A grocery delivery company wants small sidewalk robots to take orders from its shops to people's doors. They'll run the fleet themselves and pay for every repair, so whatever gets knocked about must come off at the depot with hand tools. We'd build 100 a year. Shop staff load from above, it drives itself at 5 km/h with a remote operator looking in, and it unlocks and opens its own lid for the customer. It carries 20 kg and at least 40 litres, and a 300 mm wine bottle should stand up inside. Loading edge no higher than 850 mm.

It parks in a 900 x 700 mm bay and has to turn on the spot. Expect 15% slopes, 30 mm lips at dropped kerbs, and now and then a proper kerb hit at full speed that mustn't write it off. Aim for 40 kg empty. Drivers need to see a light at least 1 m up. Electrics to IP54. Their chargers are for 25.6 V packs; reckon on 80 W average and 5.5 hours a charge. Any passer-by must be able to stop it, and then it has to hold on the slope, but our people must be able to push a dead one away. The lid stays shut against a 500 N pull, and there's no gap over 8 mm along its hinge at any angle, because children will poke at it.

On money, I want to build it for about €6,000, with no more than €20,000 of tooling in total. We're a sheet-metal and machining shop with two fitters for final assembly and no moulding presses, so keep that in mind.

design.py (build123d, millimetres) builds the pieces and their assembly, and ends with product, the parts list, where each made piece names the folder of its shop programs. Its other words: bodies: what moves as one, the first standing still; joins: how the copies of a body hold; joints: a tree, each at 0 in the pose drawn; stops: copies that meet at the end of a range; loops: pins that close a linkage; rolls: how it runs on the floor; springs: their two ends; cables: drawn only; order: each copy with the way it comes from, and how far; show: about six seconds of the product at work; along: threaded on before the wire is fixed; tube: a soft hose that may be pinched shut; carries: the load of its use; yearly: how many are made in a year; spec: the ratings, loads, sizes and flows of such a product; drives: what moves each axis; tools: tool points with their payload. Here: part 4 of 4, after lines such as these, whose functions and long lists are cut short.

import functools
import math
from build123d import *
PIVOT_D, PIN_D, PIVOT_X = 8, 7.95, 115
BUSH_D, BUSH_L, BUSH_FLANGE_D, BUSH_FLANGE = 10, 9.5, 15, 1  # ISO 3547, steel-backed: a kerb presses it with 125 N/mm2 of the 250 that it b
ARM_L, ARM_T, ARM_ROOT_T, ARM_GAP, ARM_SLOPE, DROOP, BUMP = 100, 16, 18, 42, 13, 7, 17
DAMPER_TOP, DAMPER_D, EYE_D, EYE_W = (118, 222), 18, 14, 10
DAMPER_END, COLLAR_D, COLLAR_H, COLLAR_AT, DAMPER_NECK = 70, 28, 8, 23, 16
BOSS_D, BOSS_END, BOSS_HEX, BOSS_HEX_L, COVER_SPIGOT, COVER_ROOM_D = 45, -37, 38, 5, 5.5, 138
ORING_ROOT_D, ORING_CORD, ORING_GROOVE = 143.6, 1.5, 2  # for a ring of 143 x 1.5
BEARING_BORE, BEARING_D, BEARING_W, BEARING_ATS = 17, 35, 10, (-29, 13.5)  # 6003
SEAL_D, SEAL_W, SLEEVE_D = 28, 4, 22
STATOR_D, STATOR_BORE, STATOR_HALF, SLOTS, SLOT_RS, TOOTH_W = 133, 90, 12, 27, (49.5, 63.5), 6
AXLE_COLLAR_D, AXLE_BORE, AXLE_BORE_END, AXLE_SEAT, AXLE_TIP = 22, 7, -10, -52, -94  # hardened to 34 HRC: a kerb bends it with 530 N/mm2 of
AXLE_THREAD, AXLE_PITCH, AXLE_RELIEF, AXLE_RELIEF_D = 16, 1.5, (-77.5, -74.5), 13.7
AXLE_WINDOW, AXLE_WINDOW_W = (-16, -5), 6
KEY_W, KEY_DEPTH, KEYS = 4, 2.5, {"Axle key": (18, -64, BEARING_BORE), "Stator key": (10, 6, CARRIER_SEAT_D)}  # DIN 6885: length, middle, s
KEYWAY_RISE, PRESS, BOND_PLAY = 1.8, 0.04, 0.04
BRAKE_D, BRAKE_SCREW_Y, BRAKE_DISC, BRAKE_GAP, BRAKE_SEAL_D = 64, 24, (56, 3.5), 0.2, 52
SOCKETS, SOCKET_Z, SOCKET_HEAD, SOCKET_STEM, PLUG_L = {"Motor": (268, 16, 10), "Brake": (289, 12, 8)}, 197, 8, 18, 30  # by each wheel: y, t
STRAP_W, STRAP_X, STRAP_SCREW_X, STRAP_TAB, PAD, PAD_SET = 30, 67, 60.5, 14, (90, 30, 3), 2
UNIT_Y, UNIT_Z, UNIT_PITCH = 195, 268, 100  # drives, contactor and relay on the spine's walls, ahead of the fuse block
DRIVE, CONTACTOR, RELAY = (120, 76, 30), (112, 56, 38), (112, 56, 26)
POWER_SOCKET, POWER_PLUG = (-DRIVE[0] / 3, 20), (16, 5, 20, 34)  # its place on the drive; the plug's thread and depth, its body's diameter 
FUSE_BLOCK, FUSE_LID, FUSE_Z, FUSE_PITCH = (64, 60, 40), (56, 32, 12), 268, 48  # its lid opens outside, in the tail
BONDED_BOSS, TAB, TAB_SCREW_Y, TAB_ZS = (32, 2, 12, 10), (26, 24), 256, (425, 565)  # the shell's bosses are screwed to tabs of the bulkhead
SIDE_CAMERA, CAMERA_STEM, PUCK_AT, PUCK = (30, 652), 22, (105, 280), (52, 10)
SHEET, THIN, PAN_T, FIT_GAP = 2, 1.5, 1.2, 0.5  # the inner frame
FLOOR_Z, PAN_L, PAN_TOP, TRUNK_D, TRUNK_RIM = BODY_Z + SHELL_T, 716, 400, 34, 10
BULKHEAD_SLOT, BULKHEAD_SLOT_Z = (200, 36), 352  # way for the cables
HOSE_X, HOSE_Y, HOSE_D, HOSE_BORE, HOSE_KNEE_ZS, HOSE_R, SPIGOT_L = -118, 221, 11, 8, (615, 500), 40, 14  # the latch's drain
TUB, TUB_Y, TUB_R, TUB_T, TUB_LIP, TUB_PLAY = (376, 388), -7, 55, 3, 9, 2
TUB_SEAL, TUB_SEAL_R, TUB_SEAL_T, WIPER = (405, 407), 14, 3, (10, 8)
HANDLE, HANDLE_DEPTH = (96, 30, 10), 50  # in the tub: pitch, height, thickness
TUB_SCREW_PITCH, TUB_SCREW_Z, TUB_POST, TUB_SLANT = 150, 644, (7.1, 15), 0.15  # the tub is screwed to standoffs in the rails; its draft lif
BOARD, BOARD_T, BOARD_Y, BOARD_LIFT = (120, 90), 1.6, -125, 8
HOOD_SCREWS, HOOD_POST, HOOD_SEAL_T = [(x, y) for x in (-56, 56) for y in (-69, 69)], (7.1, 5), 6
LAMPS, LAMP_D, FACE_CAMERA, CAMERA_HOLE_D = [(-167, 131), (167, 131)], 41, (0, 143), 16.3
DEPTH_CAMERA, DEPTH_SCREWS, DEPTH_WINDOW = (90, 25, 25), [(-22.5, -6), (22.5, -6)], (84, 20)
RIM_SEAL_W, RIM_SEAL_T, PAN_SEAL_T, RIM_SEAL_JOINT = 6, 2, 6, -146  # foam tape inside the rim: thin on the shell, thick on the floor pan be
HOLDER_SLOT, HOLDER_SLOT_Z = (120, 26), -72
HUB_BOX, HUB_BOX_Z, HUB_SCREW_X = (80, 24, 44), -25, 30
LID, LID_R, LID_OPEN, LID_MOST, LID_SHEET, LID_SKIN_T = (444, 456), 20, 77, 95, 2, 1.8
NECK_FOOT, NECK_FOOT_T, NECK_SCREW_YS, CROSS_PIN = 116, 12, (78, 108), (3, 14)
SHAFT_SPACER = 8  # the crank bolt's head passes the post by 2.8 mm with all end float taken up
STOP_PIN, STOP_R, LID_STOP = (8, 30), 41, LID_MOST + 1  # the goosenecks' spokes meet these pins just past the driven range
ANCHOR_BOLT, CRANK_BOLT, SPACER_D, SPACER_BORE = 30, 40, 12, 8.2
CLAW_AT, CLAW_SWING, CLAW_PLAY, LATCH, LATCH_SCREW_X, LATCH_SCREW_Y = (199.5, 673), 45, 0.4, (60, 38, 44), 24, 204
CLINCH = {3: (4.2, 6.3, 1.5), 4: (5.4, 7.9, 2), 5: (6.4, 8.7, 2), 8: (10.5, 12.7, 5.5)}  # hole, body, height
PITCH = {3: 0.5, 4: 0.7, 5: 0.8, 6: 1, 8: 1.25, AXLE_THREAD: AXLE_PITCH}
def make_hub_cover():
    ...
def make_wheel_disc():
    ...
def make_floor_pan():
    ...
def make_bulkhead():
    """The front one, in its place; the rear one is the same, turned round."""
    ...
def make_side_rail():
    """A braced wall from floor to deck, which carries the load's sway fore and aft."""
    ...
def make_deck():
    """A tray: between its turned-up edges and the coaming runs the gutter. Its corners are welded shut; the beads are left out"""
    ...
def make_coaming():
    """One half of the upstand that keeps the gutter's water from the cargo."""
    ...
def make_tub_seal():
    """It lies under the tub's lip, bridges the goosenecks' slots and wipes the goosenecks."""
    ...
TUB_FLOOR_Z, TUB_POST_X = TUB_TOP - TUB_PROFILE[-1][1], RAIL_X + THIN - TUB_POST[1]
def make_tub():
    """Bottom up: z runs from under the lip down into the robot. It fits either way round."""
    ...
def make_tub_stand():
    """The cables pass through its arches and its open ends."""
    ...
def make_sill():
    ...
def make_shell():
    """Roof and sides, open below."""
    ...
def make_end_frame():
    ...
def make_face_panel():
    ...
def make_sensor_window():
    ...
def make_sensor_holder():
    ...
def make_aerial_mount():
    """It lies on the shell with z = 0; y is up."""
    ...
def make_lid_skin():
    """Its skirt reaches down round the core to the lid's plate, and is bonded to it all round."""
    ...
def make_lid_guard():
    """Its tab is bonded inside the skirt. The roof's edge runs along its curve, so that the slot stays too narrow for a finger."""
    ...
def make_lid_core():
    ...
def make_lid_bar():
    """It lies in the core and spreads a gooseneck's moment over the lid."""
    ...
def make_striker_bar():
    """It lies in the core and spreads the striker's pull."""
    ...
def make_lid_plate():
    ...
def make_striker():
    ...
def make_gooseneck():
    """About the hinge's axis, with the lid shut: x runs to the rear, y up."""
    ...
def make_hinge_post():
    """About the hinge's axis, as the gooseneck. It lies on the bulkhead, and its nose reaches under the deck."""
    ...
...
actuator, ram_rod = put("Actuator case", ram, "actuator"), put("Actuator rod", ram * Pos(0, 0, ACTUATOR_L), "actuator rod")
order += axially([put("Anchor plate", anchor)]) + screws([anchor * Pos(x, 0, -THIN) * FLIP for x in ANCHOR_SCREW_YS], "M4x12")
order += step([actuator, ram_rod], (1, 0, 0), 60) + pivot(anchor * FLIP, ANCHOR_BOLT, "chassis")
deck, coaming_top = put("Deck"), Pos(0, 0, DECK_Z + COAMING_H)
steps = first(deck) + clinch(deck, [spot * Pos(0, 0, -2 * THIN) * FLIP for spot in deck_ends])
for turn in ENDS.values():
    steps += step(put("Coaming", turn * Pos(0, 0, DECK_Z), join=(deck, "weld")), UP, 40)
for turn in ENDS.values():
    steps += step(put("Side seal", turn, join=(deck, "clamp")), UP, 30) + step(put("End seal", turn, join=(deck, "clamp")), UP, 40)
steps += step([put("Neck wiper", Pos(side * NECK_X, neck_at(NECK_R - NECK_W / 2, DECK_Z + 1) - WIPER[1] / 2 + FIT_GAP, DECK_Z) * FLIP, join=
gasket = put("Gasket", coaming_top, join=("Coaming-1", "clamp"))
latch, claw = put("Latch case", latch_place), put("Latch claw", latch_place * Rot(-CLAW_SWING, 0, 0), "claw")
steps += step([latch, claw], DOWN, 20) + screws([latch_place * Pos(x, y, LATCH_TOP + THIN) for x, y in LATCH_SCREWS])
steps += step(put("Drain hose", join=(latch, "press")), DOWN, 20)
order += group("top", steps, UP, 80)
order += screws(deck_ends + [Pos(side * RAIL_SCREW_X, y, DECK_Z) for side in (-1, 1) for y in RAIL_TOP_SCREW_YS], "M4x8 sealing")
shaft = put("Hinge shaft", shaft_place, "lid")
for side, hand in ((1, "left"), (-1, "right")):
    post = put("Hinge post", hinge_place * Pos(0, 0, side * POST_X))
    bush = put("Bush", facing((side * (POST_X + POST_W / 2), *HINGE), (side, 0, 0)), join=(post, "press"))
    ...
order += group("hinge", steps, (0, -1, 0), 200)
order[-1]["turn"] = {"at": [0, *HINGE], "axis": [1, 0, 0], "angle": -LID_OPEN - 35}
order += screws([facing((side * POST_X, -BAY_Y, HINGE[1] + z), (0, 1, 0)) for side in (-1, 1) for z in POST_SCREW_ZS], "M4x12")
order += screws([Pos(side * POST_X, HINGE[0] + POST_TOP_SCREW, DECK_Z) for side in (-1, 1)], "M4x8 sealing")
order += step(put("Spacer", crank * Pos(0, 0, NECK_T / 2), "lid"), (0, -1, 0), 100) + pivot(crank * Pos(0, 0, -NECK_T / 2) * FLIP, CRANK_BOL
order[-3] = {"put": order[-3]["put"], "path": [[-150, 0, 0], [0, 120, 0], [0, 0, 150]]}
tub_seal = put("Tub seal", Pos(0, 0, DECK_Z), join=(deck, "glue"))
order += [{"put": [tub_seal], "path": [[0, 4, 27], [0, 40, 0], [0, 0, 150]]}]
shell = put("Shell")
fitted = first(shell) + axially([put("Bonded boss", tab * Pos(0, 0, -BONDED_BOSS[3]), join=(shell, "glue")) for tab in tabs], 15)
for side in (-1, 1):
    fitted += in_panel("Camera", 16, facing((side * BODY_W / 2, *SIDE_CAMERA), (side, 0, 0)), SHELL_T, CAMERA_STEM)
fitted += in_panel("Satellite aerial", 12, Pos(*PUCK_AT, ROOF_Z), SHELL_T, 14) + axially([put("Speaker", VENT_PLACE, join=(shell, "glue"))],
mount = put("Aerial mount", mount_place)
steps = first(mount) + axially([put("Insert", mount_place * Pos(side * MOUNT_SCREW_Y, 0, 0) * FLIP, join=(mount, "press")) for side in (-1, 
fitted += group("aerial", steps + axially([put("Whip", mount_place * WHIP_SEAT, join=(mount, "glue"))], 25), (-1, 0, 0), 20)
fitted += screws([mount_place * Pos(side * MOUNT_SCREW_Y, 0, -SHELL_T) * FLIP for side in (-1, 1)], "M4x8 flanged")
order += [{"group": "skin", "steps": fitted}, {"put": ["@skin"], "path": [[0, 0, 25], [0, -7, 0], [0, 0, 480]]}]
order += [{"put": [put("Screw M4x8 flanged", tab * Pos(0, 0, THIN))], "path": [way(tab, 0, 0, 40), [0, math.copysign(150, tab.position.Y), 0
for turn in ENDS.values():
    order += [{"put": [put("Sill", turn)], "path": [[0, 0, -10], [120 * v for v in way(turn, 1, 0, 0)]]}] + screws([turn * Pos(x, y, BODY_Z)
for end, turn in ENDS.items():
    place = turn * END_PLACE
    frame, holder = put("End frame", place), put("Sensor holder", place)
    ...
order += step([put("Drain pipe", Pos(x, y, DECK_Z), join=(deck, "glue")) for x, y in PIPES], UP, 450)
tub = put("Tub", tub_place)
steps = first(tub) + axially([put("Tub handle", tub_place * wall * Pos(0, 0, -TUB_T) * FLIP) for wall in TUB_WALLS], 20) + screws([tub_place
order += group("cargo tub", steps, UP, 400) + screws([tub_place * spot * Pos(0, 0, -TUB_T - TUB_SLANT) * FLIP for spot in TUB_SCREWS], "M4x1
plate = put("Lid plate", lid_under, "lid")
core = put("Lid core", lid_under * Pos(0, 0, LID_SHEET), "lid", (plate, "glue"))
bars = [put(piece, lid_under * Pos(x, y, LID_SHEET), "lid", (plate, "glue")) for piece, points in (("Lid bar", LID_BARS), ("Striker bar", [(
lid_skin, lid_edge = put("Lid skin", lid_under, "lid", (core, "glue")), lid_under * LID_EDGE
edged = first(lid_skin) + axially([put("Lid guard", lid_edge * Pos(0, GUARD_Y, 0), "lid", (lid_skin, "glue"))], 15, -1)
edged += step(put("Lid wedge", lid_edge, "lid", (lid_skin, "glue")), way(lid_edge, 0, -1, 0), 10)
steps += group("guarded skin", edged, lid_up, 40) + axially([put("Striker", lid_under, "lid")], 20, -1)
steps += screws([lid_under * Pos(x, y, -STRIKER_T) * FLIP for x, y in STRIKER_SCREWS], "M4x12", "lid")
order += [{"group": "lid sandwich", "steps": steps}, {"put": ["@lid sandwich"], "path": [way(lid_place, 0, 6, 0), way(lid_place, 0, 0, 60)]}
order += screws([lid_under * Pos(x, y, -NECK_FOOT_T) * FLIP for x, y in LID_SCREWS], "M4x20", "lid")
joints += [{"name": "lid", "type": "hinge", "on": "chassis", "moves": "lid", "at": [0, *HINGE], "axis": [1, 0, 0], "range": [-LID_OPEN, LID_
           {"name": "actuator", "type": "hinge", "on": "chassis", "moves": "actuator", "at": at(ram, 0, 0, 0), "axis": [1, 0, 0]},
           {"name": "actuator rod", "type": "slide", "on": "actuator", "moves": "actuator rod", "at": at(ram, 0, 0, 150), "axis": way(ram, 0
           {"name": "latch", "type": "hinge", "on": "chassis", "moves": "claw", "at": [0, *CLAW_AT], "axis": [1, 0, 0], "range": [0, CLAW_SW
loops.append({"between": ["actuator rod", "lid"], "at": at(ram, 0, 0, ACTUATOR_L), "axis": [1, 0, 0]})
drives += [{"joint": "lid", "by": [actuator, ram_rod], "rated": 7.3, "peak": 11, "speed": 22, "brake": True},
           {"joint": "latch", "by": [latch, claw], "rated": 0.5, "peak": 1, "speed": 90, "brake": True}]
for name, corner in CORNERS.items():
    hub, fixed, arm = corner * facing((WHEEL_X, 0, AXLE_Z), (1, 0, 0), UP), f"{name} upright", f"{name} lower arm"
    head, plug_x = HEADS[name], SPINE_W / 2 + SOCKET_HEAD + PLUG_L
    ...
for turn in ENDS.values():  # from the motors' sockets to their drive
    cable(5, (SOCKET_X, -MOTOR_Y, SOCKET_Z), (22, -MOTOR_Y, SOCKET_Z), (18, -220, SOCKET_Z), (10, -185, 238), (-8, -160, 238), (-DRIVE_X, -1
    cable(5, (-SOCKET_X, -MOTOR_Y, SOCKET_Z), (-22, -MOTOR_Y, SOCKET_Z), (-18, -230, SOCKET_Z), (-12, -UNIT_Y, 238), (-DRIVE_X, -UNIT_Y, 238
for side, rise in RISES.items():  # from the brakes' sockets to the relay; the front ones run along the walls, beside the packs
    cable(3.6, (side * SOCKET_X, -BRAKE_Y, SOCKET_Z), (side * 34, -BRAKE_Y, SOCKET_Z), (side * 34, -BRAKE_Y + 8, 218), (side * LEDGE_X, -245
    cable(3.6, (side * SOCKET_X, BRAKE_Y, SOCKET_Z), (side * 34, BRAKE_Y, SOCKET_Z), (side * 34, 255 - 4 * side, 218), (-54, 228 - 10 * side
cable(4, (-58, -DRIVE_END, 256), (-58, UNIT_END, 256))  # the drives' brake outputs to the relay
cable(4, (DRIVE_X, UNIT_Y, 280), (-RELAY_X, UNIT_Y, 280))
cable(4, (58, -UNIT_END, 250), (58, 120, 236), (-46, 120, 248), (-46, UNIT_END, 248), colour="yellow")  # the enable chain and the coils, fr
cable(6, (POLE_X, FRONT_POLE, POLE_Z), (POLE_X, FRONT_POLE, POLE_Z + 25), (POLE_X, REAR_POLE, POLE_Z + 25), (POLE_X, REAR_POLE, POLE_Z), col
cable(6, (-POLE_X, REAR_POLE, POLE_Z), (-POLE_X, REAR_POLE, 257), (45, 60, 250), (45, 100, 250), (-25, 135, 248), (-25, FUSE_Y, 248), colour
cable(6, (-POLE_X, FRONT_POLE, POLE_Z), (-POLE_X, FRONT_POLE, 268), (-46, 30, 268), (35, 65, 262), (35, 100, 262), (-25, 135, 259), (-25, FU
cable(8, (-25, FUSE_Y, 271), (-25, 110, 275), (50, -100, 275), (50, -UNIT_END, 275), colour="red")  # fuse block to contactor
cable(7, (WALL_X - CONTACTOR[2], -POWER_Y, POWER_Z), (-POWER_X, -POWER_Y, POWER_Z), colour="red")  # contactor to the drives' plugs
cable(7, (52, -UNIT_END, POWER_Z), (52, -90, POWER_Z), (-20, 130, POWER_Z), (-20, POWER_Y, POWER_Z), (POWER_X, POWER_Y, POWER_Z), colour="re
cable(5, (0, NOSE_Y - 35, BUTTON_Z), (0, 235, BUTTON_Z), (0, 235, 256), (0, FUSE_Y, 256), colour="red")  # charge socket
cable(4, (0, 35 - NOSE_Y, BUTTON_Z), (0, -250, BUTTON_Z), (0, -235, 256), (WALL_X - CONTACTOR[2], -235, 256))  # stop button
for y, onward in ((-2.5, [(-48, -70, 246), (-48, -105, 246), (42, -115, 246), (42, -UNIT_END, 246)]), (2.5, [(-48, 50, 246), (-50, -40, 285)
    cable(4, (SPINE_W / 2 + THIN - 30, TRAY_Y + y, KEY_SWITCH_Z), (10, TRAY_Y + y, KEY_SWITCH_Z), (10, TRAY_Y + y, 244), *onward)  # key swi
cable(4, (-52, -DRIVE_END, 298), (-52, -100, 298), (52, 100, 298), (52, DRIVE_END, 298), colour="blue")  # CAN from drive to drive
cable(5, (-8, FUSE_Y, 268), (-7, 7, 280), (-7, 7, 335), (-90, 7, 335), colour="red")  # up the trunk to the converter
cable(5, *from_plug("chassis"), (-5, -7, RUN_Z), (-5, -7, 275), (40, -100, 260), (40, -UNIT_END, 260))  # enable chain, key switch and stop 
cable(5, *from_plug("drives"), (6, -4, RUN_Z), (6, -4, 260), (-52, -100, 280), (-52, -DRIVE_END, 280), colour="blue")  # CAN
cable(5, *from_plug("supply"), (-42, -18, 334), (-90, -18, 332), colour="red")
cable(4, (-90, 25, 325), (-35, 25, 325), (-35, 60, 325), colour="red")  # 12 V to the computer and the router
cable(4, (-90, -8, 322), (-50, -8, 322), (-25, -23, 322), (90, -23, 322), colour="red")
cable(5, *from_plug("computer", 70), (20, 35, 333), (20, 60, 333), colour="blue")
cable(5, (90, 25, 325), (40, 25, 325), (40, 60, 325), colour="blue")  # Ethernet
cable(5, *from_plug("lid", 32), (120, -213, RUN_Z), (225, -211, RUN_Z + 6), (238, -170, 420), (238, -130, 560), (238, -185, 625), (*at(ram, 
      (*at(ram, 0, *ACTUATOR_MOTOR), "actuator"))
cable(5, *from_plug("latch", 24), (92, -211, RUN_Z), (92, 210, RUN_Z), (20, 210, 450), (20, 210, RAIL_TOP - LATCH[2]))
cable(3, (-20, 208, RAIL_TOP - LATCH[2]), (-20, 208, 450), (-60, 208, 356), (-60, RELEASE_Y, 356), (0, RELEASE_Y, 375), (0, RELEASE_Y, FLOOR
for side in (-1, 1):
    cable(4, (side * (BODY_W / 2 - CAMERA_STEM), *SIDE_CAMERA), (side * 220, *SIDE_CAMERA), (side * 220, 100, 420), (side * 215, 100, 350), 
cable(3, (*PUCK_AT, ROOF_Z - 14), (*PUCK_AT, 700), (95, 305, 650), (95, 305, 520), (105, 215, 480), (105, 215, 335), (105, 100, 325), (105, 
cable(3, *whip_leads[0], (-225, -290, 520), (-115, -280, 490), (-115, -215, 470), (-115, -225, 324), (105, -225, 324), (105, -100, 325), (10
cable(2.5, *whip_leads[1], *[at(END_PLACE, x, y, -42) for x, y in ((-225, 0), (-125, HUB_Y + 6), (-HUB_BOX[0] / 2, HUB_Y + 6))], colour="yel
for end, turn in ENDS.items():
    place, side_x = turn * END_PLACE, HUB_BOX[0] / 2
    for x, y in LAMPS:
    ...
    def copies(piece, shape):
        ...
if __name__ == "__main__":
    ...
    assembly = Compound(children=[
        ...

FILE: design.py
        *copies("Hub cover", make_hub_cover()),  # Hub cover
        *copies("Wheel disc", make_wheel_disc()),  # Wheel disc
        *copies("Floor pan", make_floor_pan()),  # Floor pan
        *copies("Bulkhead", make_bulkhead()),  # Bulkhead
        *copies("Side rail", make_side_rail()),  # Side rail
        *copies("Deck", make_deck()),  # Deck
        *copies("Coaming", make_coaming()),  # Coaming
        *copies("Tub seal", make_tub_seal()),  # Tub seal
        *copies("Tub", make_tub()),  # Tub
        *copies("Tub stand", make_tub_stand()),  # Tub stand
        *copies("Shell", make_shell()),  # Shell
        *copies("Sill", make_sill()),  # Sill
        *copies("End frame", make_end_frame()),  # End frame
        *copies("Face panel", make_face_panel()),  # Face panel
        *copies("Sensor window", make_sensor_window()),  # Sensor window
        *copies("Sensor holder", make_sensor_holder()),  # Sensor holder
        *copies("Aerial mount", make_aerial_mount()),  # Aerial mount
        *copies("Lid skin", make_lid_skin()),  # Lid skin
        *copies("Lid core", make_lid_core()),  # Lid core
        *copies("Lid plate", make_lid_plate()),  # Lid plate
        *copies("Lid guard", make_lid_guard()),  # Lid guard
        *copies("Striker", make_striker()),  # Striker
        *copies("Gooseneck", make_gooseneck()),  # Gooseneck
        *copies("Hinge post", make_hinge_post()),  # Hinge post
        *copies("Hinge shaft", make_hinge_shaft()),  # Hinge shaft
        *copies("Anchor plate", make_anchor_plate()),  # Anchor plate
        *copies("Lid bar", make_lid_bar()),  # Lid bar
        *copies("Striker bar", make_striker_bar()),  # Striker bar
        *copies("Controller board", make_controller_board()),  # Controller board
        *copies("Board cover", make_board_cover()),  # Board cover
        *copies("Cover seal", make_cover_seal()),  # Cover seal
        *copies("Screw M3x6", make_screw(3, 6)),  # Screw M3x6
        *copies("Screw M4x8", make_screw(4, 8)),  # Screw M4x8
        *copies("Screw M4x12", make_screw(4, 12)),  # Screw M4x12
        *copies("Screw M5x10", make_screw(5, 10)),  # Screw M5x10
        *copies("Screw M4x20", make_screw(4, 20)),  # Screw M4x20
        *copies("Screw M8x12", make_screw(8, 12, CAP_HEADS)),  # Screw M8x12
        *copies("Screw M4x8 flanged", make_screw(4, 8, FLANGED_HEADS)),  # Screw M4x8 flanged
        *copies("Screw M4x8 sealing", make_screw(4, 8)),  # Screw M4x8 sealing
        *copies("Screw M4x10 security", make_security_screw(10)),  # Screw M4x10 security
        *copies("Shoulder bolt 8x30", make_shoulder_bolt(30)),  # Shoulder bolt 8x30
        *copies("Shoulder bolt 8x40", make_shoulder_bolt(40)),  # Shoulder bolt 8x40
        *copies("Shoulder bolt 8x55", make_shoulder_bolt(55)),  # Shoulder bolt 8x55
        *copies("Shoulder bolt 8x70", make_shoulder_bolt(70)),  # Shoulder bolt 8x70
        *copies("Pivot washer", make_ring(*PIVOT_WASHER[:2], 0, PIVOT_WASHER[2])),  # Pivot washer
        *copies("Lock nut M6", make_nut(6, *NUTS[6], 1.8)),  # Lock nut M6
        *copies("Axle nut", make_nut(AXLE_THREAD, *NUTS[AXLE_THREAD], 2.5)),  # Axle nut
        *copies("Panel nut M12", make_nut(12, PANEL_NUTS[12], PANEL_NUT_H)),  # Panel nut M12
        *copies("Panel nut M16", make_nut(16, PANEL_NUTS[16], PANEL_NUT_H)),  # Panel nut M16
        *copies("Panel nut M19", make_nut(19, PANEL_NUTS[19], PANEL_NUT_H)),  # Panel nut M19
        *copies("Panel nut M22", make_nut(22, PANEL_NUTS[22], PANEL_NUT_H)),  # Panel nut M22
        *copies("Clinch nut M4", make_clinch_nut(4)),  # Clinch nut M4
        *copies("Clinch nut M5", make_clinch_nut(5)),  # Clinch nut M5
        *copies("Clinch nut M8", make_clinch_nut(8)),  # Clinch nut M8
        *copies("Board standoff", make_blind_standoff()),  # Board standoff
        *copies("Cover standoff", make_ring(4, HOOD_POST[0], 0, HOOD_POST[1])),  # Cover standoff
        *copies("Tub standoff", make_ring(4, TUB_POST[0], 0, TUB_POST[1])),  # Tub standoff
        *copies("Stop pin", make_pin(*STOP_PIN)),  # Stop pin
        *copies("Insert", make_ring(4, 5, -6, 0)),  # Insert
        *copies("Bonded boss", make_bonded_boss()),  # Bonded boss
        *copies("Cross pin", make_pin(*CROSS_PIN)),  # Cross pin
        *copies("Bearing inner ring", make_bearing_ring(False)),  # Bearing inner ring
        *copies("Bearing outer ring", make_bearing_ring(True)),  # Bearing outer ring
        *copies("O-ring", make_o_ring(ORING_ROOT_D)),  # O-ring
        *copies("Axle key", make_key(KEYS["Axle key"][0])),  # Axle key
        *copies("Stator key", make_key(KEYS["Stator key"][0])),  # Stator key
        *copies("Bush", make_flanged(PIVOT_D + 0.03, BUSH_D + PRESS, BUSH_L - BUSH_FLANGE, BUSH_FLANGE_D, BUSH_FLANGE)),  # Bush
        *copies("Shaft spacer", make_ring(SPACER_BORE, SPACER_D, 0, SHAFT_SPACER)),  # Shaft spacer
        *copies("Wave washer", make_ring(BEARING_BORE + 0.3, AXLE_COLLAR_D, STATOR_HALF, BEARING_ATS[1])),  # Wave washer
        *copies("Lip seal", make_ring(SLEEVE_D - 0.04, SEAL_D + PRESS, BOSS_END, BOSS_END + SEAL_W)),  # Lip seal
        *copies("Trunk grommet", make_flanged(TRUNK_D - 3, TRUNK_D + PRESS, PAN_T + 2, TRUNK_D + 4, TRUNK_RIM)),  # Trunk grommet
        *copies("Axle grommet", make_oval_grommet(AXLE_WINDOW[1] - AXLE_WINDOW[0], AXLE_WINDOW_W, 6.5, 0.6, 1)),  # Axle grommet
        *copies("Lead seal", make_flanged(6, AXLE_BORE + 0.25, 8, 10, 1)),  # Lead seal
        *copies("Bulkhead trim", make_oval_grommet(*BULKHEAD_SLOT, THIN + 1, 1.2, 3)),  # Bulkhead trim
        *copies("Holder trim", make_oval_grommet(*HOLDER_SLOT, THIN + 1, 1.2, 3)),  # Holder trim
        *copies("Gasket", make_gasket()),  # Gasket
        *copies("Side seal", make_side_seal()),  # Side seal
        *copies("End seal", make_end_seal()),  # End seal
        *copies("Rim seal", make_rim_seal(RIM_SEAL_T, Keep.TOP)),  # Rim seal
        *copies("Pan seal", make_rim_seal(PAN_SEAL_T, Keep.BOTTOM)),  # Pan seal
        *copies("Neck wiper", make_pad((*WIPER, TUB_SEAL_T))),  # Neck wiper
        *copies("Cable entry", make_cable_entry()),  # Cable entry
        *copies("Drain pipe", make_drain_pipe()),  # Drain pipe
        *copies("Drain hose", make_drain_hose()),  # Drain hose
        *copies("Lid wedge", make_lid_wedge()),  # Lid wedge
        *copies("Tub handle", make_tub_handle()),  # Tub handle
        *copies("Battery pad", make_pad(PAD)),  # Battery pad
        *copies("Tyre", make_tyre()),  # Tyre
        *copies("Stator", make_stator()),  # Stator
        *copies("Winding", make_winding()),  # Winding
        *copies("Hall sensors", make_hall_sensors()),  # Hall sensors
        *copies("Rotor", make_rotor()),  # Rotor
        *copies("Brake body", make_brake_body()),  # Brake body
        *copies("Brake disc", make_brake_disc()),  # Brake disc
        *copies("Brake lever", make_brake_lever()),  # Brake lever
        *copies("Brake seal", make_ring(BOSS_D - PRESS, BRAKE_SEAL_D, BRAKE_END - SEAL_W, BRAKE_END)),  # Brake seal
        *copies("Brake O-ring", make_o_ring(SLEEVE_D - 0.3)),  # Brake O-ring
        *copies("Motor socket", make_socket("Motor")),  # Motor socket
        *copies("Motor plug", make_plug("Motor")),  # Motor plug
        *copies("Brake socket", make_socket("Brake")),  # Brake socket
        *copies("Brake plug", make_plug("Brake")),  # Brake plug
        *copies("Damper body", make_damper_body()),  # Damper body
        *copies("Damper rod", make_damper_rod()),  # Damper rod
        *copies("Actuator case", make_actuator_case()),  # Actuator case
        *copies("Actuator rod", make_actuator_rod()),  # Actuator rod
        *copies("Latch case", make_latch_case()),  # Latch case
        *copies("Latch claw", make_latch_claw()),  # Latch claw
        *copies("Battery pack", make_pack()),  # Battery pack
        *copies("Motor drive", make_motor_drive()),  # Motor drive
        *copies("Power plug", make_power_plug()),  # Power plug
        *copies("Brake relay", make_wall_unit(RELAY)),  # Brake relay
        *copies("Contactor", make_wall_unit(CONTACTOR)),  # Contactor
        *copies("Fuse block", make_fuse_block()),  # Fuse block
        *copies("Computer", make_floor_unit("Computer", 9)),  # Computer
        *copies("Router", make_floor_unit("Router", 0)),  # Router
        *copies("Converter", make_floor_unit("Converter", 6)),  # Converter
        *copies("Stop button", make_panel_unit(22, 35, (28, 3), (18, 3), (18, 7), (28, 7), (28, 11), (20, 14), (0, 15))),  # Stop button
        *copies("Charge socket", make_panel_unit(22, 35, (28, 4), (26, 4), (26, 10), (0, 10))),  # Charge socket
        *copies("Key switch", make_key_lock()),  # Key switch
        *copies("Release lock", make_key_lock()),  # Release lock
        *copies("Camera", make_panel_unit(16, CAMERA_STEM, (22, 2), (19, 4), (12, 4), (12, 3), (7, 4.5), (0, 5))),  # Camera
        *copies("Headlamp", make_panel_unit(22, 24, (LAMP_D, 3), (LAMP_D - 3, 5), (LAMP_D - 9, 5), (LAMP_D - 9, 4), (24, 7), (12, 9), (0, 9.5))),  # Headlamp
        *copies("Ultrasonic sensor", make_panel_unit(12, 24, (19, 1.5), (17, 2.5), (13, 2.5), (13, 1.5), (0, 1.5))),  # Ultrasonic sensor
        *copies("Satellite aerial", make_satellite_aerial()),  # Satellite aerial
        *copies("Depth camera", make_depth_camera()),  # Depth camera
        *copies("Sensor hub", make_sensor_hub()),  # Sensor hub
        *copies("Amber lamp", make_amber_lamp()),  # Amber lamp
        *copies("Speaker", make_speaker()),  # Speaker
        *copies("Whip", make_whip()),  # Whip
    ])


def made(folder, material, finish):
    return {"folder": folder, "material": material, "finish": finish}


def unit(name, material, finish, grams, threads=None):
    return {"bought": name, "material": material, "finish": finish, "grams": grams, **({"threads": threads} if threads else {})}


def thread(d, start, end, male=False):
    return {"male": male, "d": d, "pitch": PITCH.get(d, 1), "from": list(start), "to": list(end)}


def shoulder_thread(length):
    return [thread(6, (0, 0, -length - SHOULDER_UNDERCUT[1]), (0, 0, -length - SHOULDER_THREAD[1]), True)]


MOTOR = "frameless outer-rotor brushless motor 146x32, 27 slots, 30 poles, with Hall sensors and thermistor, 24 V 7.5 A, 8 N m"
BRAKE = "enclosed spring-applied brake 64x28 for a 38 hexagon, with shaft seals, a latching release for a tommy bar and its monitoring switch, IP65, 24 V 10 W, 5 N m"
DAMPER = "oil damper for a coil-over, 119 mm between 8 mm eyes, with bump stop"
ACTUATOR = "linear actuator 12 V 2 A, 200 N, stroke 90, with a friction brake that slips at 400 N, end switches and position sensor, IP65"
LOCK = "electric cinching rotary latch with worm gear motor, Hall sensor, mounting gasket, drain spigot and release cord, holds 1000 N, 12 V 0.5 A, IP65"
WALL_THREADS = [thread(4, (side * UNIT_PITCH / 2, 0, 0), (side * UNIT_PITCH / 2, 0, 7)) for side in (-1, 1)]
SOCKET_THREADS = {kind: [thread(d, (0, 0, 0), (0, 0, -SOCKET_STEM), True), {**thread(plug, (0, 0, SOCKET_HEAD), (0, 0, 1)), "pitch": 1}] for kind, (_, d, plug) in SOCKETS.items()}
PLUG_THREADS = {kind: [{**thread(plug, (0, 0, 0), (0, 0, 2 - SOCKET_HEAD), True), "pitch": 1}] for kind, (_, _, plug) in SOCKETS.items()}
LOWER_ARMS = [f"{name} lower arm" for name in CORNERS]

product = {
    "name": "Sidewalk delivery robot",
    "yearly": 100,
    "pieces": {
        "Spine": made("spine", "aluminium 5052-H32", "black paint"),
        "Nose plate": made("nose_plate", "aluminium 5052-H32", "black paint"),
        "Tail plate": made("tail_plate", "aluminium 5052-H32", "black paint"),
        "Cross beam": made("cross_beam", "aluminium 6061-T6", "black paint"),
        "Long gusset": made("long_gusset", "aluminium 5052-H32", "black paint"),
        "Short gusset": made("short_gusset", "aluminium 5052-H32", "black paint"),
        "Tower": made("tower", "aluminium 6061-T6", "black paint"),
        "Battery tray": made("battery_tray", "aluminium 5052-H32", "black paint"),
        "Battery strap": made("battery_strap", "aluminium 5052-H32", "aluminium"),
        "Wishbone": made("wishbone", "aluminium 6061-T6", "#1b1b1d anodised"),
        "Upright": made("upright", "aluminium 6061-T6", "#1b1b1d anodised"),
        "Spacer": made("spacer", "aluminium 6061-T6", "#1b1b1d anodised"),
        "Spring": made("spring", "spring steel", "blackened steel"),
        "Spring collar": made("spring_collar", "aluminium 6061-T6", "#2848b0 anodised"),
        "Axle": made("axle", "alloy steel 42CrMo4", "zinc steel"),
        "Axle sleeve": made("axle_sleeve", "stainless steel 303", "stainless steel"),
        "Stator carrier": made("stator_carrier", "aluminium 6061-T6", "aluminium"),
        "Hub shell": made("hub_shell", "aluminium 6061-T6", "#1b1b1d anodised"),
        "Hub cover": made("hub_cover", "aluminium 6061-T6", "#1b1b1d anodised"),
        "Wheel disc": made("wheel_disc", "ASA", "white plastic"),
        "Floor pan": made("floor_pan", "aluminium 5052-H32", "black paint"),
        "Bulkhead": made("bulkhead", "aluminium 5052-H32", "aluminium"),
        "Side rail": made("side_rail", "aluminium 5052-H32", "aluminium"),
        "Deck": made("deck", "aluminium 5052-H32", "orange paint"),
        "Coaming": made("coaming", "aluminium 5052-H32", "orange paint"),
        "Tub seal": made("tub_seal", "foam", "black foam"),
        "Tub": made("tub", "HDPE", "white plastic"),
        "Tub stand": made("tub_stand", "aluminium 5052-H32", "aluminium"),
        "Shell": made("shell", "ASA", "white plastic"),
        "Sill": made("sill", "ASA", "white plastic"),
        "End frame": made("end_frame", "ASA", "black plastic"),
        "Face panel": made("face_panel", "ASA", "white plastic"),
        "Sensor window": made("sensor_window", "acrylic", "#101014 plastic"),
        "Sensor holder": made("sensor_holder", "aluminium 5052-H32", "aluminium"),
        "Aerial mount": made("aerial_mount", "ASA", "black plastic"),
        "Lid skin": made("lid_skin", "ASA", "white plastic"),
        "Lid core": made("lid_core", "foam", "white foam"),
        "Lid plate": made("lid_plate", "ASA", "white plastic"),
        "Lid guard": made("lid_guard", "ASA", "black plastic"),
        "Striker": made("striker", "aluminium 5052-H32", "orange paint"),
        "Gooseneck": made("gooseneck", "aluminium 6061-T6", "#e07820 anodised"),
        "Hinge post": made("hinge_post", "aluminium 6061-T6", "aluminium"),
        "Hinge shaft": made("hinge_shaft", "alloy steel 42CrMo4", "zinc steel"),
        "Anchor plate": made("anchor_plate", "aluminium 6061-T6", "aluminium"),
        "Lid bar": made("lid_bar", "aluminium 6061-T6", "aluminium"),
        "Striker bar": made("striker_bar", "aluminium 6061-T6", "aluminium"),
        "Controller board": made("controller_board", "FR4", "green plastic"),
        "Board cover": made("board_cover", "ABS", "grey plastic"),
        "Cover seal": made("cover_seal", "foam", "black foam"),
        "Screw M3x6": {"bought": "ISO7380 M3x6"},
        "Screw M4x8": {"bought": "ISO7380 M4x8"},
        "Screw M4x12": {"bought": "ISO7380 M4x12"},
        "Screw M5x10": {"bought": "ISO7380 M5x10"},
        "Screw M4x20": {"bought": "ISO7380 M4x20"},
        "Screw M8x12": {"bought": "ISO4762 M8x12"},
        "Screw M4x8 flanged": unit("flanged button head screw ISO 7380-2 M4x8", "bolt steel 23MnB4", "blackened steel", 1.4, [thread(4, (0, 0, 0), (0, 0, -8), True)]),
        "Screw M4x8 sealing": unit("sealing button head screw M4x8 with an O-ring under its head", "stainless steel 304", "stainless steel", 1.2, [thread(4, (0, 0, 0), (0, 0, -8), True)]),
        "Screw M4x10 security": unit("flanged button head security screw M4x10, hexalobular with pin", "stainless steel 304", "stainless steel", 1.6, [thread(4, (0, 0, 0), (0, 0, -10), True)]),
        "Shoulder bolt 8x30": unit("shoulder bolt ISO 7379 8x30 M6, class 12.9, black zinc flake", "alloy steel 42CrMo4", "blackened steel", 19, shoulder_thread(30)),
        "Shoulder bolt 8x40": unit("shoulder bolt ISO 7379 8x40 M6, class 12.9, black zinc flake", "alloy steel 42CrMo4", "blackened steel", 23, shoulder_thread(40)),
        "Shoulder bolt 8x55": unit("shoulder bolt ISO 7379 8x55 M6, class 12.9, black zinc flake", "alloy steel 42CrMo4", "blackened steel", 28, shoulder_thread(55)),
        "Shoulder bolt 8x70": unit("shoulder bolt ISO 7379 8x70 M6, class 12.9, black zinc flake", "alloy steel 42CrMo4", "blackened steel", 34, shoulder_thread(70)),
        "Pivot washer": unit("thick hardened washer 6.4x13x3", "steel C45", "zinc steel", 2.4),
        "Lock nut M6": {"bought": "ISO7040 M6"},
        "Axle nut": unit("thin nylon-insert lock nut M16x1.5, 24 x 14.2", "cold-heading steel C10C", "zinc steel", 27, [thread(AXLE_THREAD, (0, 0, 0), (0, 0, NUTS[AXLE_THREAD][1]))]),
        "Panel nut M12": unit("panel nut M12x1", "brass", "nickel", 1.8, [thread(12, (0, 0, 0), (0, 0, PANEL_NUT_H))]),
        "Panel nut M16": unit("panel nut M16x1", "brass", "nickel", 3, [thread(16, (0, 0, 0), (0, 0, PANEL_NUT_H))]),
        "Panel nut M19": unit("panel nut M19x1", "brass", "nickel", 3, [thread(19, (0, 0, 0), (0, 0, PANEL_NUT_H))]),
        "Panel nut M22": unit("panel nut M22x1", "brass", "nickel", 4.5, [thread(22, (0, 0, 0), (0, 0, PANEL_NUT_H))]),
        "Clinch nut M4": {"bought": "CLINCH M4"},
        "Clinch nut M5": {"bought": "CLINCH M5"},
        "Clinch nut M8": unit("self-clinching nut M8 with knurled collar, for a 10.5 hole", "cold-heading steel C10C", "zinc steel", 4, [thread(8, (0, 0, -0.9), (0, 0, CLINCH[8][2]))]),
        "Board standoff": unit("blind self-clinching standoff M3x8 with knurled head", "cold-heading steel C10C", "zinc steel", 0.7, [thread(3, (0, 0, BOARD_LIFT), (0, 0, BOARD_LIFT - 5))]),
        "Cover standoff": {"bought": "STANDOFF M4x5"},
        "Tub standoff": {"bought": "STANDOFF M4x15"},
        "Stop pin": {"bought": "ISO2338 8x30"},
        "Insert": {"bought": "INSERT M4x6"},
        "Bonded boss": unit("bonding standoff M4x10 on a 32 base, with brass thread", "PA6-GF30", "black plastic", 4.5, [thread(4, (0, 0, BONDED_BOSS[3]), (0, 0, BONDED_BOSS[1]))]),
        "Cross pin": unit("spring pin ISO 8752 3x14", "spring steel", "blackened steel", 0.5),
        "Bearing inner ring": {"bought": "BEARING 6003"},
        "Bearing outer ring": {"bought": "BEARING 6003"},
        "O-ring": {"bought": "ORING 143x1.5"},
        "Axle key": unit("parallel key DIN 6885 A 4x4x18", "steel C45", "steel", 2),
        "Stator key": unit("parallel key DIN 6885 A 4x4x10", "steel C45", "steel", 1),
        "Bush": unit("flanged plain bush ISO 3547 8x10x9.5, tinned steel back with a bronze and PTFE lining, 250 N/mm2", "steel DC01", "zinc steel", 2.4),
        "Shaft spacer": unit("nylon spacer 8.2x12x8", "PA6", "white plastic", 0.5),

        "Wave washer": unit("nested wave washer 17.3x22, 3 turns of 0.3, 3 waves, 2.6 mm free, 150 N at 1.5 mm", "spring steel", "blackened steel", 1),
        "Lip seal": unit("radial shaft seal 22x28x4", "rubber NBR", "black rubber", 3),
        "Trunk grommet": unit("push-in cable grommet 34 with a collar 10 high", "rubber EPDM", "black rubber", 5),
        "Axle grommet": unit("oval cable grommet 11x6", "silicone", "black rubber", 0.2),
        "Lead seal": unit("sealing sleeve for a 6 mm cable in a 7 mm bore, IP67", "silicone", "black rubber", 0.2),
        "Bulkhead trim": unit("edge protection strip for 1.5 mm sheet, 440 long", "rubber EPDM", "black rubber", 4),
        "Holder trim": unit("edge protection strip for 1.5 mm sheet, 270 long", "rubber EPDM", "black rubber", 3),
        "Gasket": unit("clip-on edge seal with a hollow sponge bulb of 12, 0.04 N/mm at 2.3 mm, joined to a ring 1670 long", "rubber EPDM", "black rubber", 100),
        "Side seal": unit("clip-on edge seal with a sponge lip, 470 long", "rubber EPDM", "black rubber", 16),
        "End seal": unit("clip-on edge seal with a sponge lip, 470 long", "rubber EPDM", "black rubber", 16),
        "Rim seal": unit("self-adhesive closed-cell foam tape 6x2, 1200 long", "foam", "black foam", 2),
        "Pan seal": unit("self-adhesive closed-cell foam tape 6x6, 600 long", "foam", "black foam", 3),
        "Neck wiper": unit("self-adhesive closed-cell foam pad 10x8x3", "foam", "black foam", 0.1),
        "Cable entry": unit("slit closed-cell foam cable entry 94x22x44 for four 5 mm cables, IP54", "foam", "black foam", 10),
        "Drain pipe": unit("drain tube 8x1 with a flared end, 405 long", "PVC", "grey plastic", 12),
        "Drain hose": {**unit("silicone hose 8x11, 405 long", "silicone", "grey rubber", 21), "tube": HOSE_D},
        "Lid wedge": unit("self-adhesive silicone sponge wedge 10x4, 404 long", "foam", "white foam", 3),
        "Tub handle": unit("bow handle, 96 between its M4 threads", "PA6-GF30", "white plastic", 18, [thread(4, (side * HANDLE[0] / 2, 0, 0), (side * HANDLE[0] / 2, 0, 8)) for side in (-1, 1)]),
        "Battery pad": unit("self-adhesive closed-cell foam pad 90x30x3", "foam", "black foam", 1),
        "Tyre": unit("solid rubber tyre 210x50", "rubber NR", "black rubber", 620),
        "Stator": unit(MOTOR, "electrical steel M400-50A", "steel", 840),
        "Winding": unit(MOTOR, "copper", "copper", 380),
        "Hall sensors": unit(MOTOR, "FR4", "green plastic", 2),
        "Rotor": unit(MOTOR, "mild steel S235", "nickel", 480),
        "Brake body": unit(BRAKE, "mild steel S235", "blackened steel", 300, [thread(4, (0, side * BRAKE_SCREW_Y, AXLE_SEAT), (0, side * BRAKE_SCREW_Y, AXLE_SEAT + 10)) for side in (-1, 1)]),
        "Brake disc": unit(BRAKE, "mild steel S235", "steel", 25),
        "Brake lever": unit(BRAKE, "stainless steel 304", "blackened steel", 32),
        "Brake seal": unit(BRAKE, "rubber NBR", "black rubber", 4),
        "Brake O-ring": unit(BRAKE, "rubber NBR", "black rubber", 0.2),
        "Motor socket": unit("keyed panel socket M16, 9 poles, three for 20 A, IP67", "PA6 V0", "black plastic", 10, SOCKET_THREADS["Motor"]),
        "Motor plug": unit("keyed overmoulded motor plug 12 mm, 9 poles, three for 20 A, IP67", "PA6 V0", "black plastic", 7, PLUG_THREADS["Motor"]),
        "Brake socket": unit("keyed panel socket M12 for an M8 plug, 4 poles, 3 A, IP67", "PA6 V0", "black plastic", 6, SOCKET_THREADS["Brake"]),
        "Brake plug": unit("keyed overmoulded plug M8, 4 poles, 3 A, IP67", "PA6 V0", "black plastic", 4, PLUG_THREADS["Brake"]),
        "Damper body": unit(DAMPER, "aluminium 6061-T6", "black paint", 45, [thread(DAMPER_D, (0, 0, DAMPER_NECK), (0, 0, SPRING_AT + 8), True)]),
        "Damper rod": unit(DAMPER, "hardened shaft steel", "chrome", 45),
        "Actuator case": unit(ACTUATOR, "aluminium 6063-T6", "aluminium", 480),
        "Actuator rod": unit(ACTUATOR, "hardened shaft steel", "chrome", 90),
        "Latch case": unit(LOCK, "PA6-GF30", "black plastic", 140, [thread(4, (x, y, LATCH_TOP), (x, y, LATCH_TOP - 8)) for x, y in LATCH_SCREWS]),
        "Latch claw": unit(LOCK, "stainless steel 304", "stainless steel", 18),
        "Battery pack": unit("LiFePO4 battery pack 12.8 V 18 Ah 30 A, 151x98x95, IP65, with protection board (BMS) and thermistor", "ABS V0", "blue plastic", 2000),
        "Motor drive": unit("dual-channel brushless motor driver 24 V 2 x 15 A, CAN, with brake outputs, IP65", "aluminium 6063-T6", "dark grey paint", 300,
                            WALL_THREADS + [thread(POWER_PLUG[0], (*POWER_SOCKET, DRIVE[2]), (*POWER_SOCKET, DRIVE[2] - POWER_PLUG[1] - 1))]),
        "Power plug": unit("keyed overmoulded power plug M16, 2 poles, 30 A, IP67", "PA6 V0", "black plastic", 14, [thread(POWER_PLUG[0], (0, 0, 0), (0, 0, -POWER_PLUG[1]), True)]),
        "Brake relay": unit("cased safety relay with four force-guided make contacts 24 V 2 A, each with its suppressor, coil 12 V 1 W, IP65", "PA6 V0", "black plastic", 120, WALL_THREADS),
        "Contactor": unit("DC contactor 24 V 80 A with pre-charge and braking diode, coil 12 V 2 W, IP67", "PA6 V0", "black plastic", 260, WALL_THREADS),
        "Fuse block": unit("panel fuse block 32 V with minus bar: fuses 50 A, 10 A and 10 A, with gasket and lid, IP65", "PA6 V0", "black plastic", 150,
                           [thread(4, (0, side * FUSE_PITCH / 2, 0), (0, side * FUSE_PITCH / 2, -7)) for side in (-1, 1)]),
        "Computer": unit("passively cooled perception computer 12 V 20 W with inertial unit, IP65", "aluminium 6063-T6", "black paint", 620),
        "Router": unit("4G router with RTK satellite receiver 12 V 4 W, IP67", "aluminium 6063-T6", "dark grey paint", 170),
        "Converter": unit("DC-DC converter 24 V to 12 V 10 A with remote on input, IP67", "aluminium A380", "aluminium", 260),
        "Stop button": unit("emergency stop push button 22 mm, latching, two break contacts, IP65, 24 V 3 A", "PA6", "red plastic", 35, [thread(22, (0, 0, 0), (0, 0, -20), True)]),
        "Charge socket": unit("charge socket 22 mm with cap, IP67, 30 V 10 A", "PA6", "black plastic", 30, [thread(22, (0, 0, 0), (0, 0, -20), True)]),
        "Key switch": unit("key switch 19 mm with two flats, main on-off, three poles, IP65, 24 V 3 A", "zinc", "chrome", 40, [thread(19, (0, 0, 0), (0, 0, -18), True)]),
        "Release lock": unit("cylinder lock 19 mm with two flats, that pulls a Bowden cord, with shutter", "zinc", "chrome", 40, [thread(19, (0, 0, 0), (0, 0, -18), True)]),
        "Camera": unit("wide-angle camera M16, IP67, 5 V 0.7 W", "aluminium 6061-T6", "black paint", 20, [thread(16, (0, 0, 0), (0, 0, -18), True)]),
        "Headlamp": unit("round LED lamp 41 mm, IP67, 12 V 2 W", "aluminium 6061-T6", "#30343a plastic", 45, [thread(22, (0, 0, 0), (0, 0, -18), True)]),
        "Ultrasonic sensor": unit("ultrasonic range sensor M12, IP67, 5 V 0.1 W", "PBT-GF30", "black plastic", 12, [thread(12, (0, 0, 0), (0, 0, -18), True)]),
        "Satellite aerial": unit("GNSS puck antenna with M12 stud, IP67", "ASA", "black plastic", 50, [thread(12, (0, 0, 0), (0, 0, -14), True)]),
        "Depth camera": unit("stereo depth camera 90x25x25, USB 5 V 2 W, IP65", "aluminium 6061-T6", "dark grey paint", 75, [thread(4, (x, DEPTH_CAMERA[1] / 2, z), (x, DEPTH_CAMERA[1] / 2 - 8, z)) for x, z in DEPTH_SCREWS]),
        "Sensor hub": unit("sensor and lamp junction hub 12 V, CAN and USB, with four cores passed straight through for a stop button, IP65", "PC-ABS V0", "grey plastic", 70, [thread(4, (x, -HUB_BOX[1] / 2, 0), (x, 8 - HUB_BOX[1] / 2, 0)) for x in (-HUB_SCREW_X, HUB_SCREW_X)]),
        "Amber lamp": unit("self-adhesive LED marker lamp 110x20, amber, IP67, 12 V 0.6 W", "PC", "#d9822b plastic", 18),
        "Speaker": unit("waterproof speaker 8 ohm 2 W with foam gasket", "ABS", "black plastic", 22),
        "Whip": unit("4G whip antenna with LED marker tip, IP67, 12 V 0.3 W", "PA6-GF30", "black plastic", 45),
    },
    "bodies": bodies,
    "joins": joins,
    "joints": joints,
    "loops": loops,
    "stops": stops,
    "springs": springs,
    "drives": drives,
    "rolls": {"along": [0, -1, 0], "wheels": wheels},
    "tools": [{"on": tub, "at": [0, TUB_Y, TUB_FLOOR_Z + TUB_T], "payload_kg": 20}],
    "carries": [{"on": [tub], "newtons": 200}],
    "cables": cables,
    "order": order,
    "show": [
        {"move": {"lid": -LID_OPEN}, "seconds": 1.4},
        {"move": {"latch": CLAW_SWING}, "seconds": 0.3},
        {"move": {"roll": 300, LOWER_ARMS[0]: BUMP, LOWER_ARMS[1]: BUMP}, "seconds": 0.9},
        {"move": {"roll": 750, LOWER_ARMS[0]: 0, LOWER_ARMS[1]: 0, LOWER_ARMS[2]: BUMP, LOWER_ARMS[3]: BUMP}, "seconds": 1},
        {"move": {"roll": 1000, LOWER_ARMS[2]: 0, LOWER_ARMS[3]: 0}, "seconds": 0.8},
        {"move": {"latch": 0}, "seconds": 0.3},
        {"move": {"lid": LID_MOST - LID_OPEN}, "seconds": 1.5},
    ],
    # It takes 107 W rolling and 42 W standing: 80 W over a working day, from 460 Wh.
    "spec": {"grams": 40000, "volts": 25.6, "watts": 80, "ip": 54, "run_hours": 5.5},
}
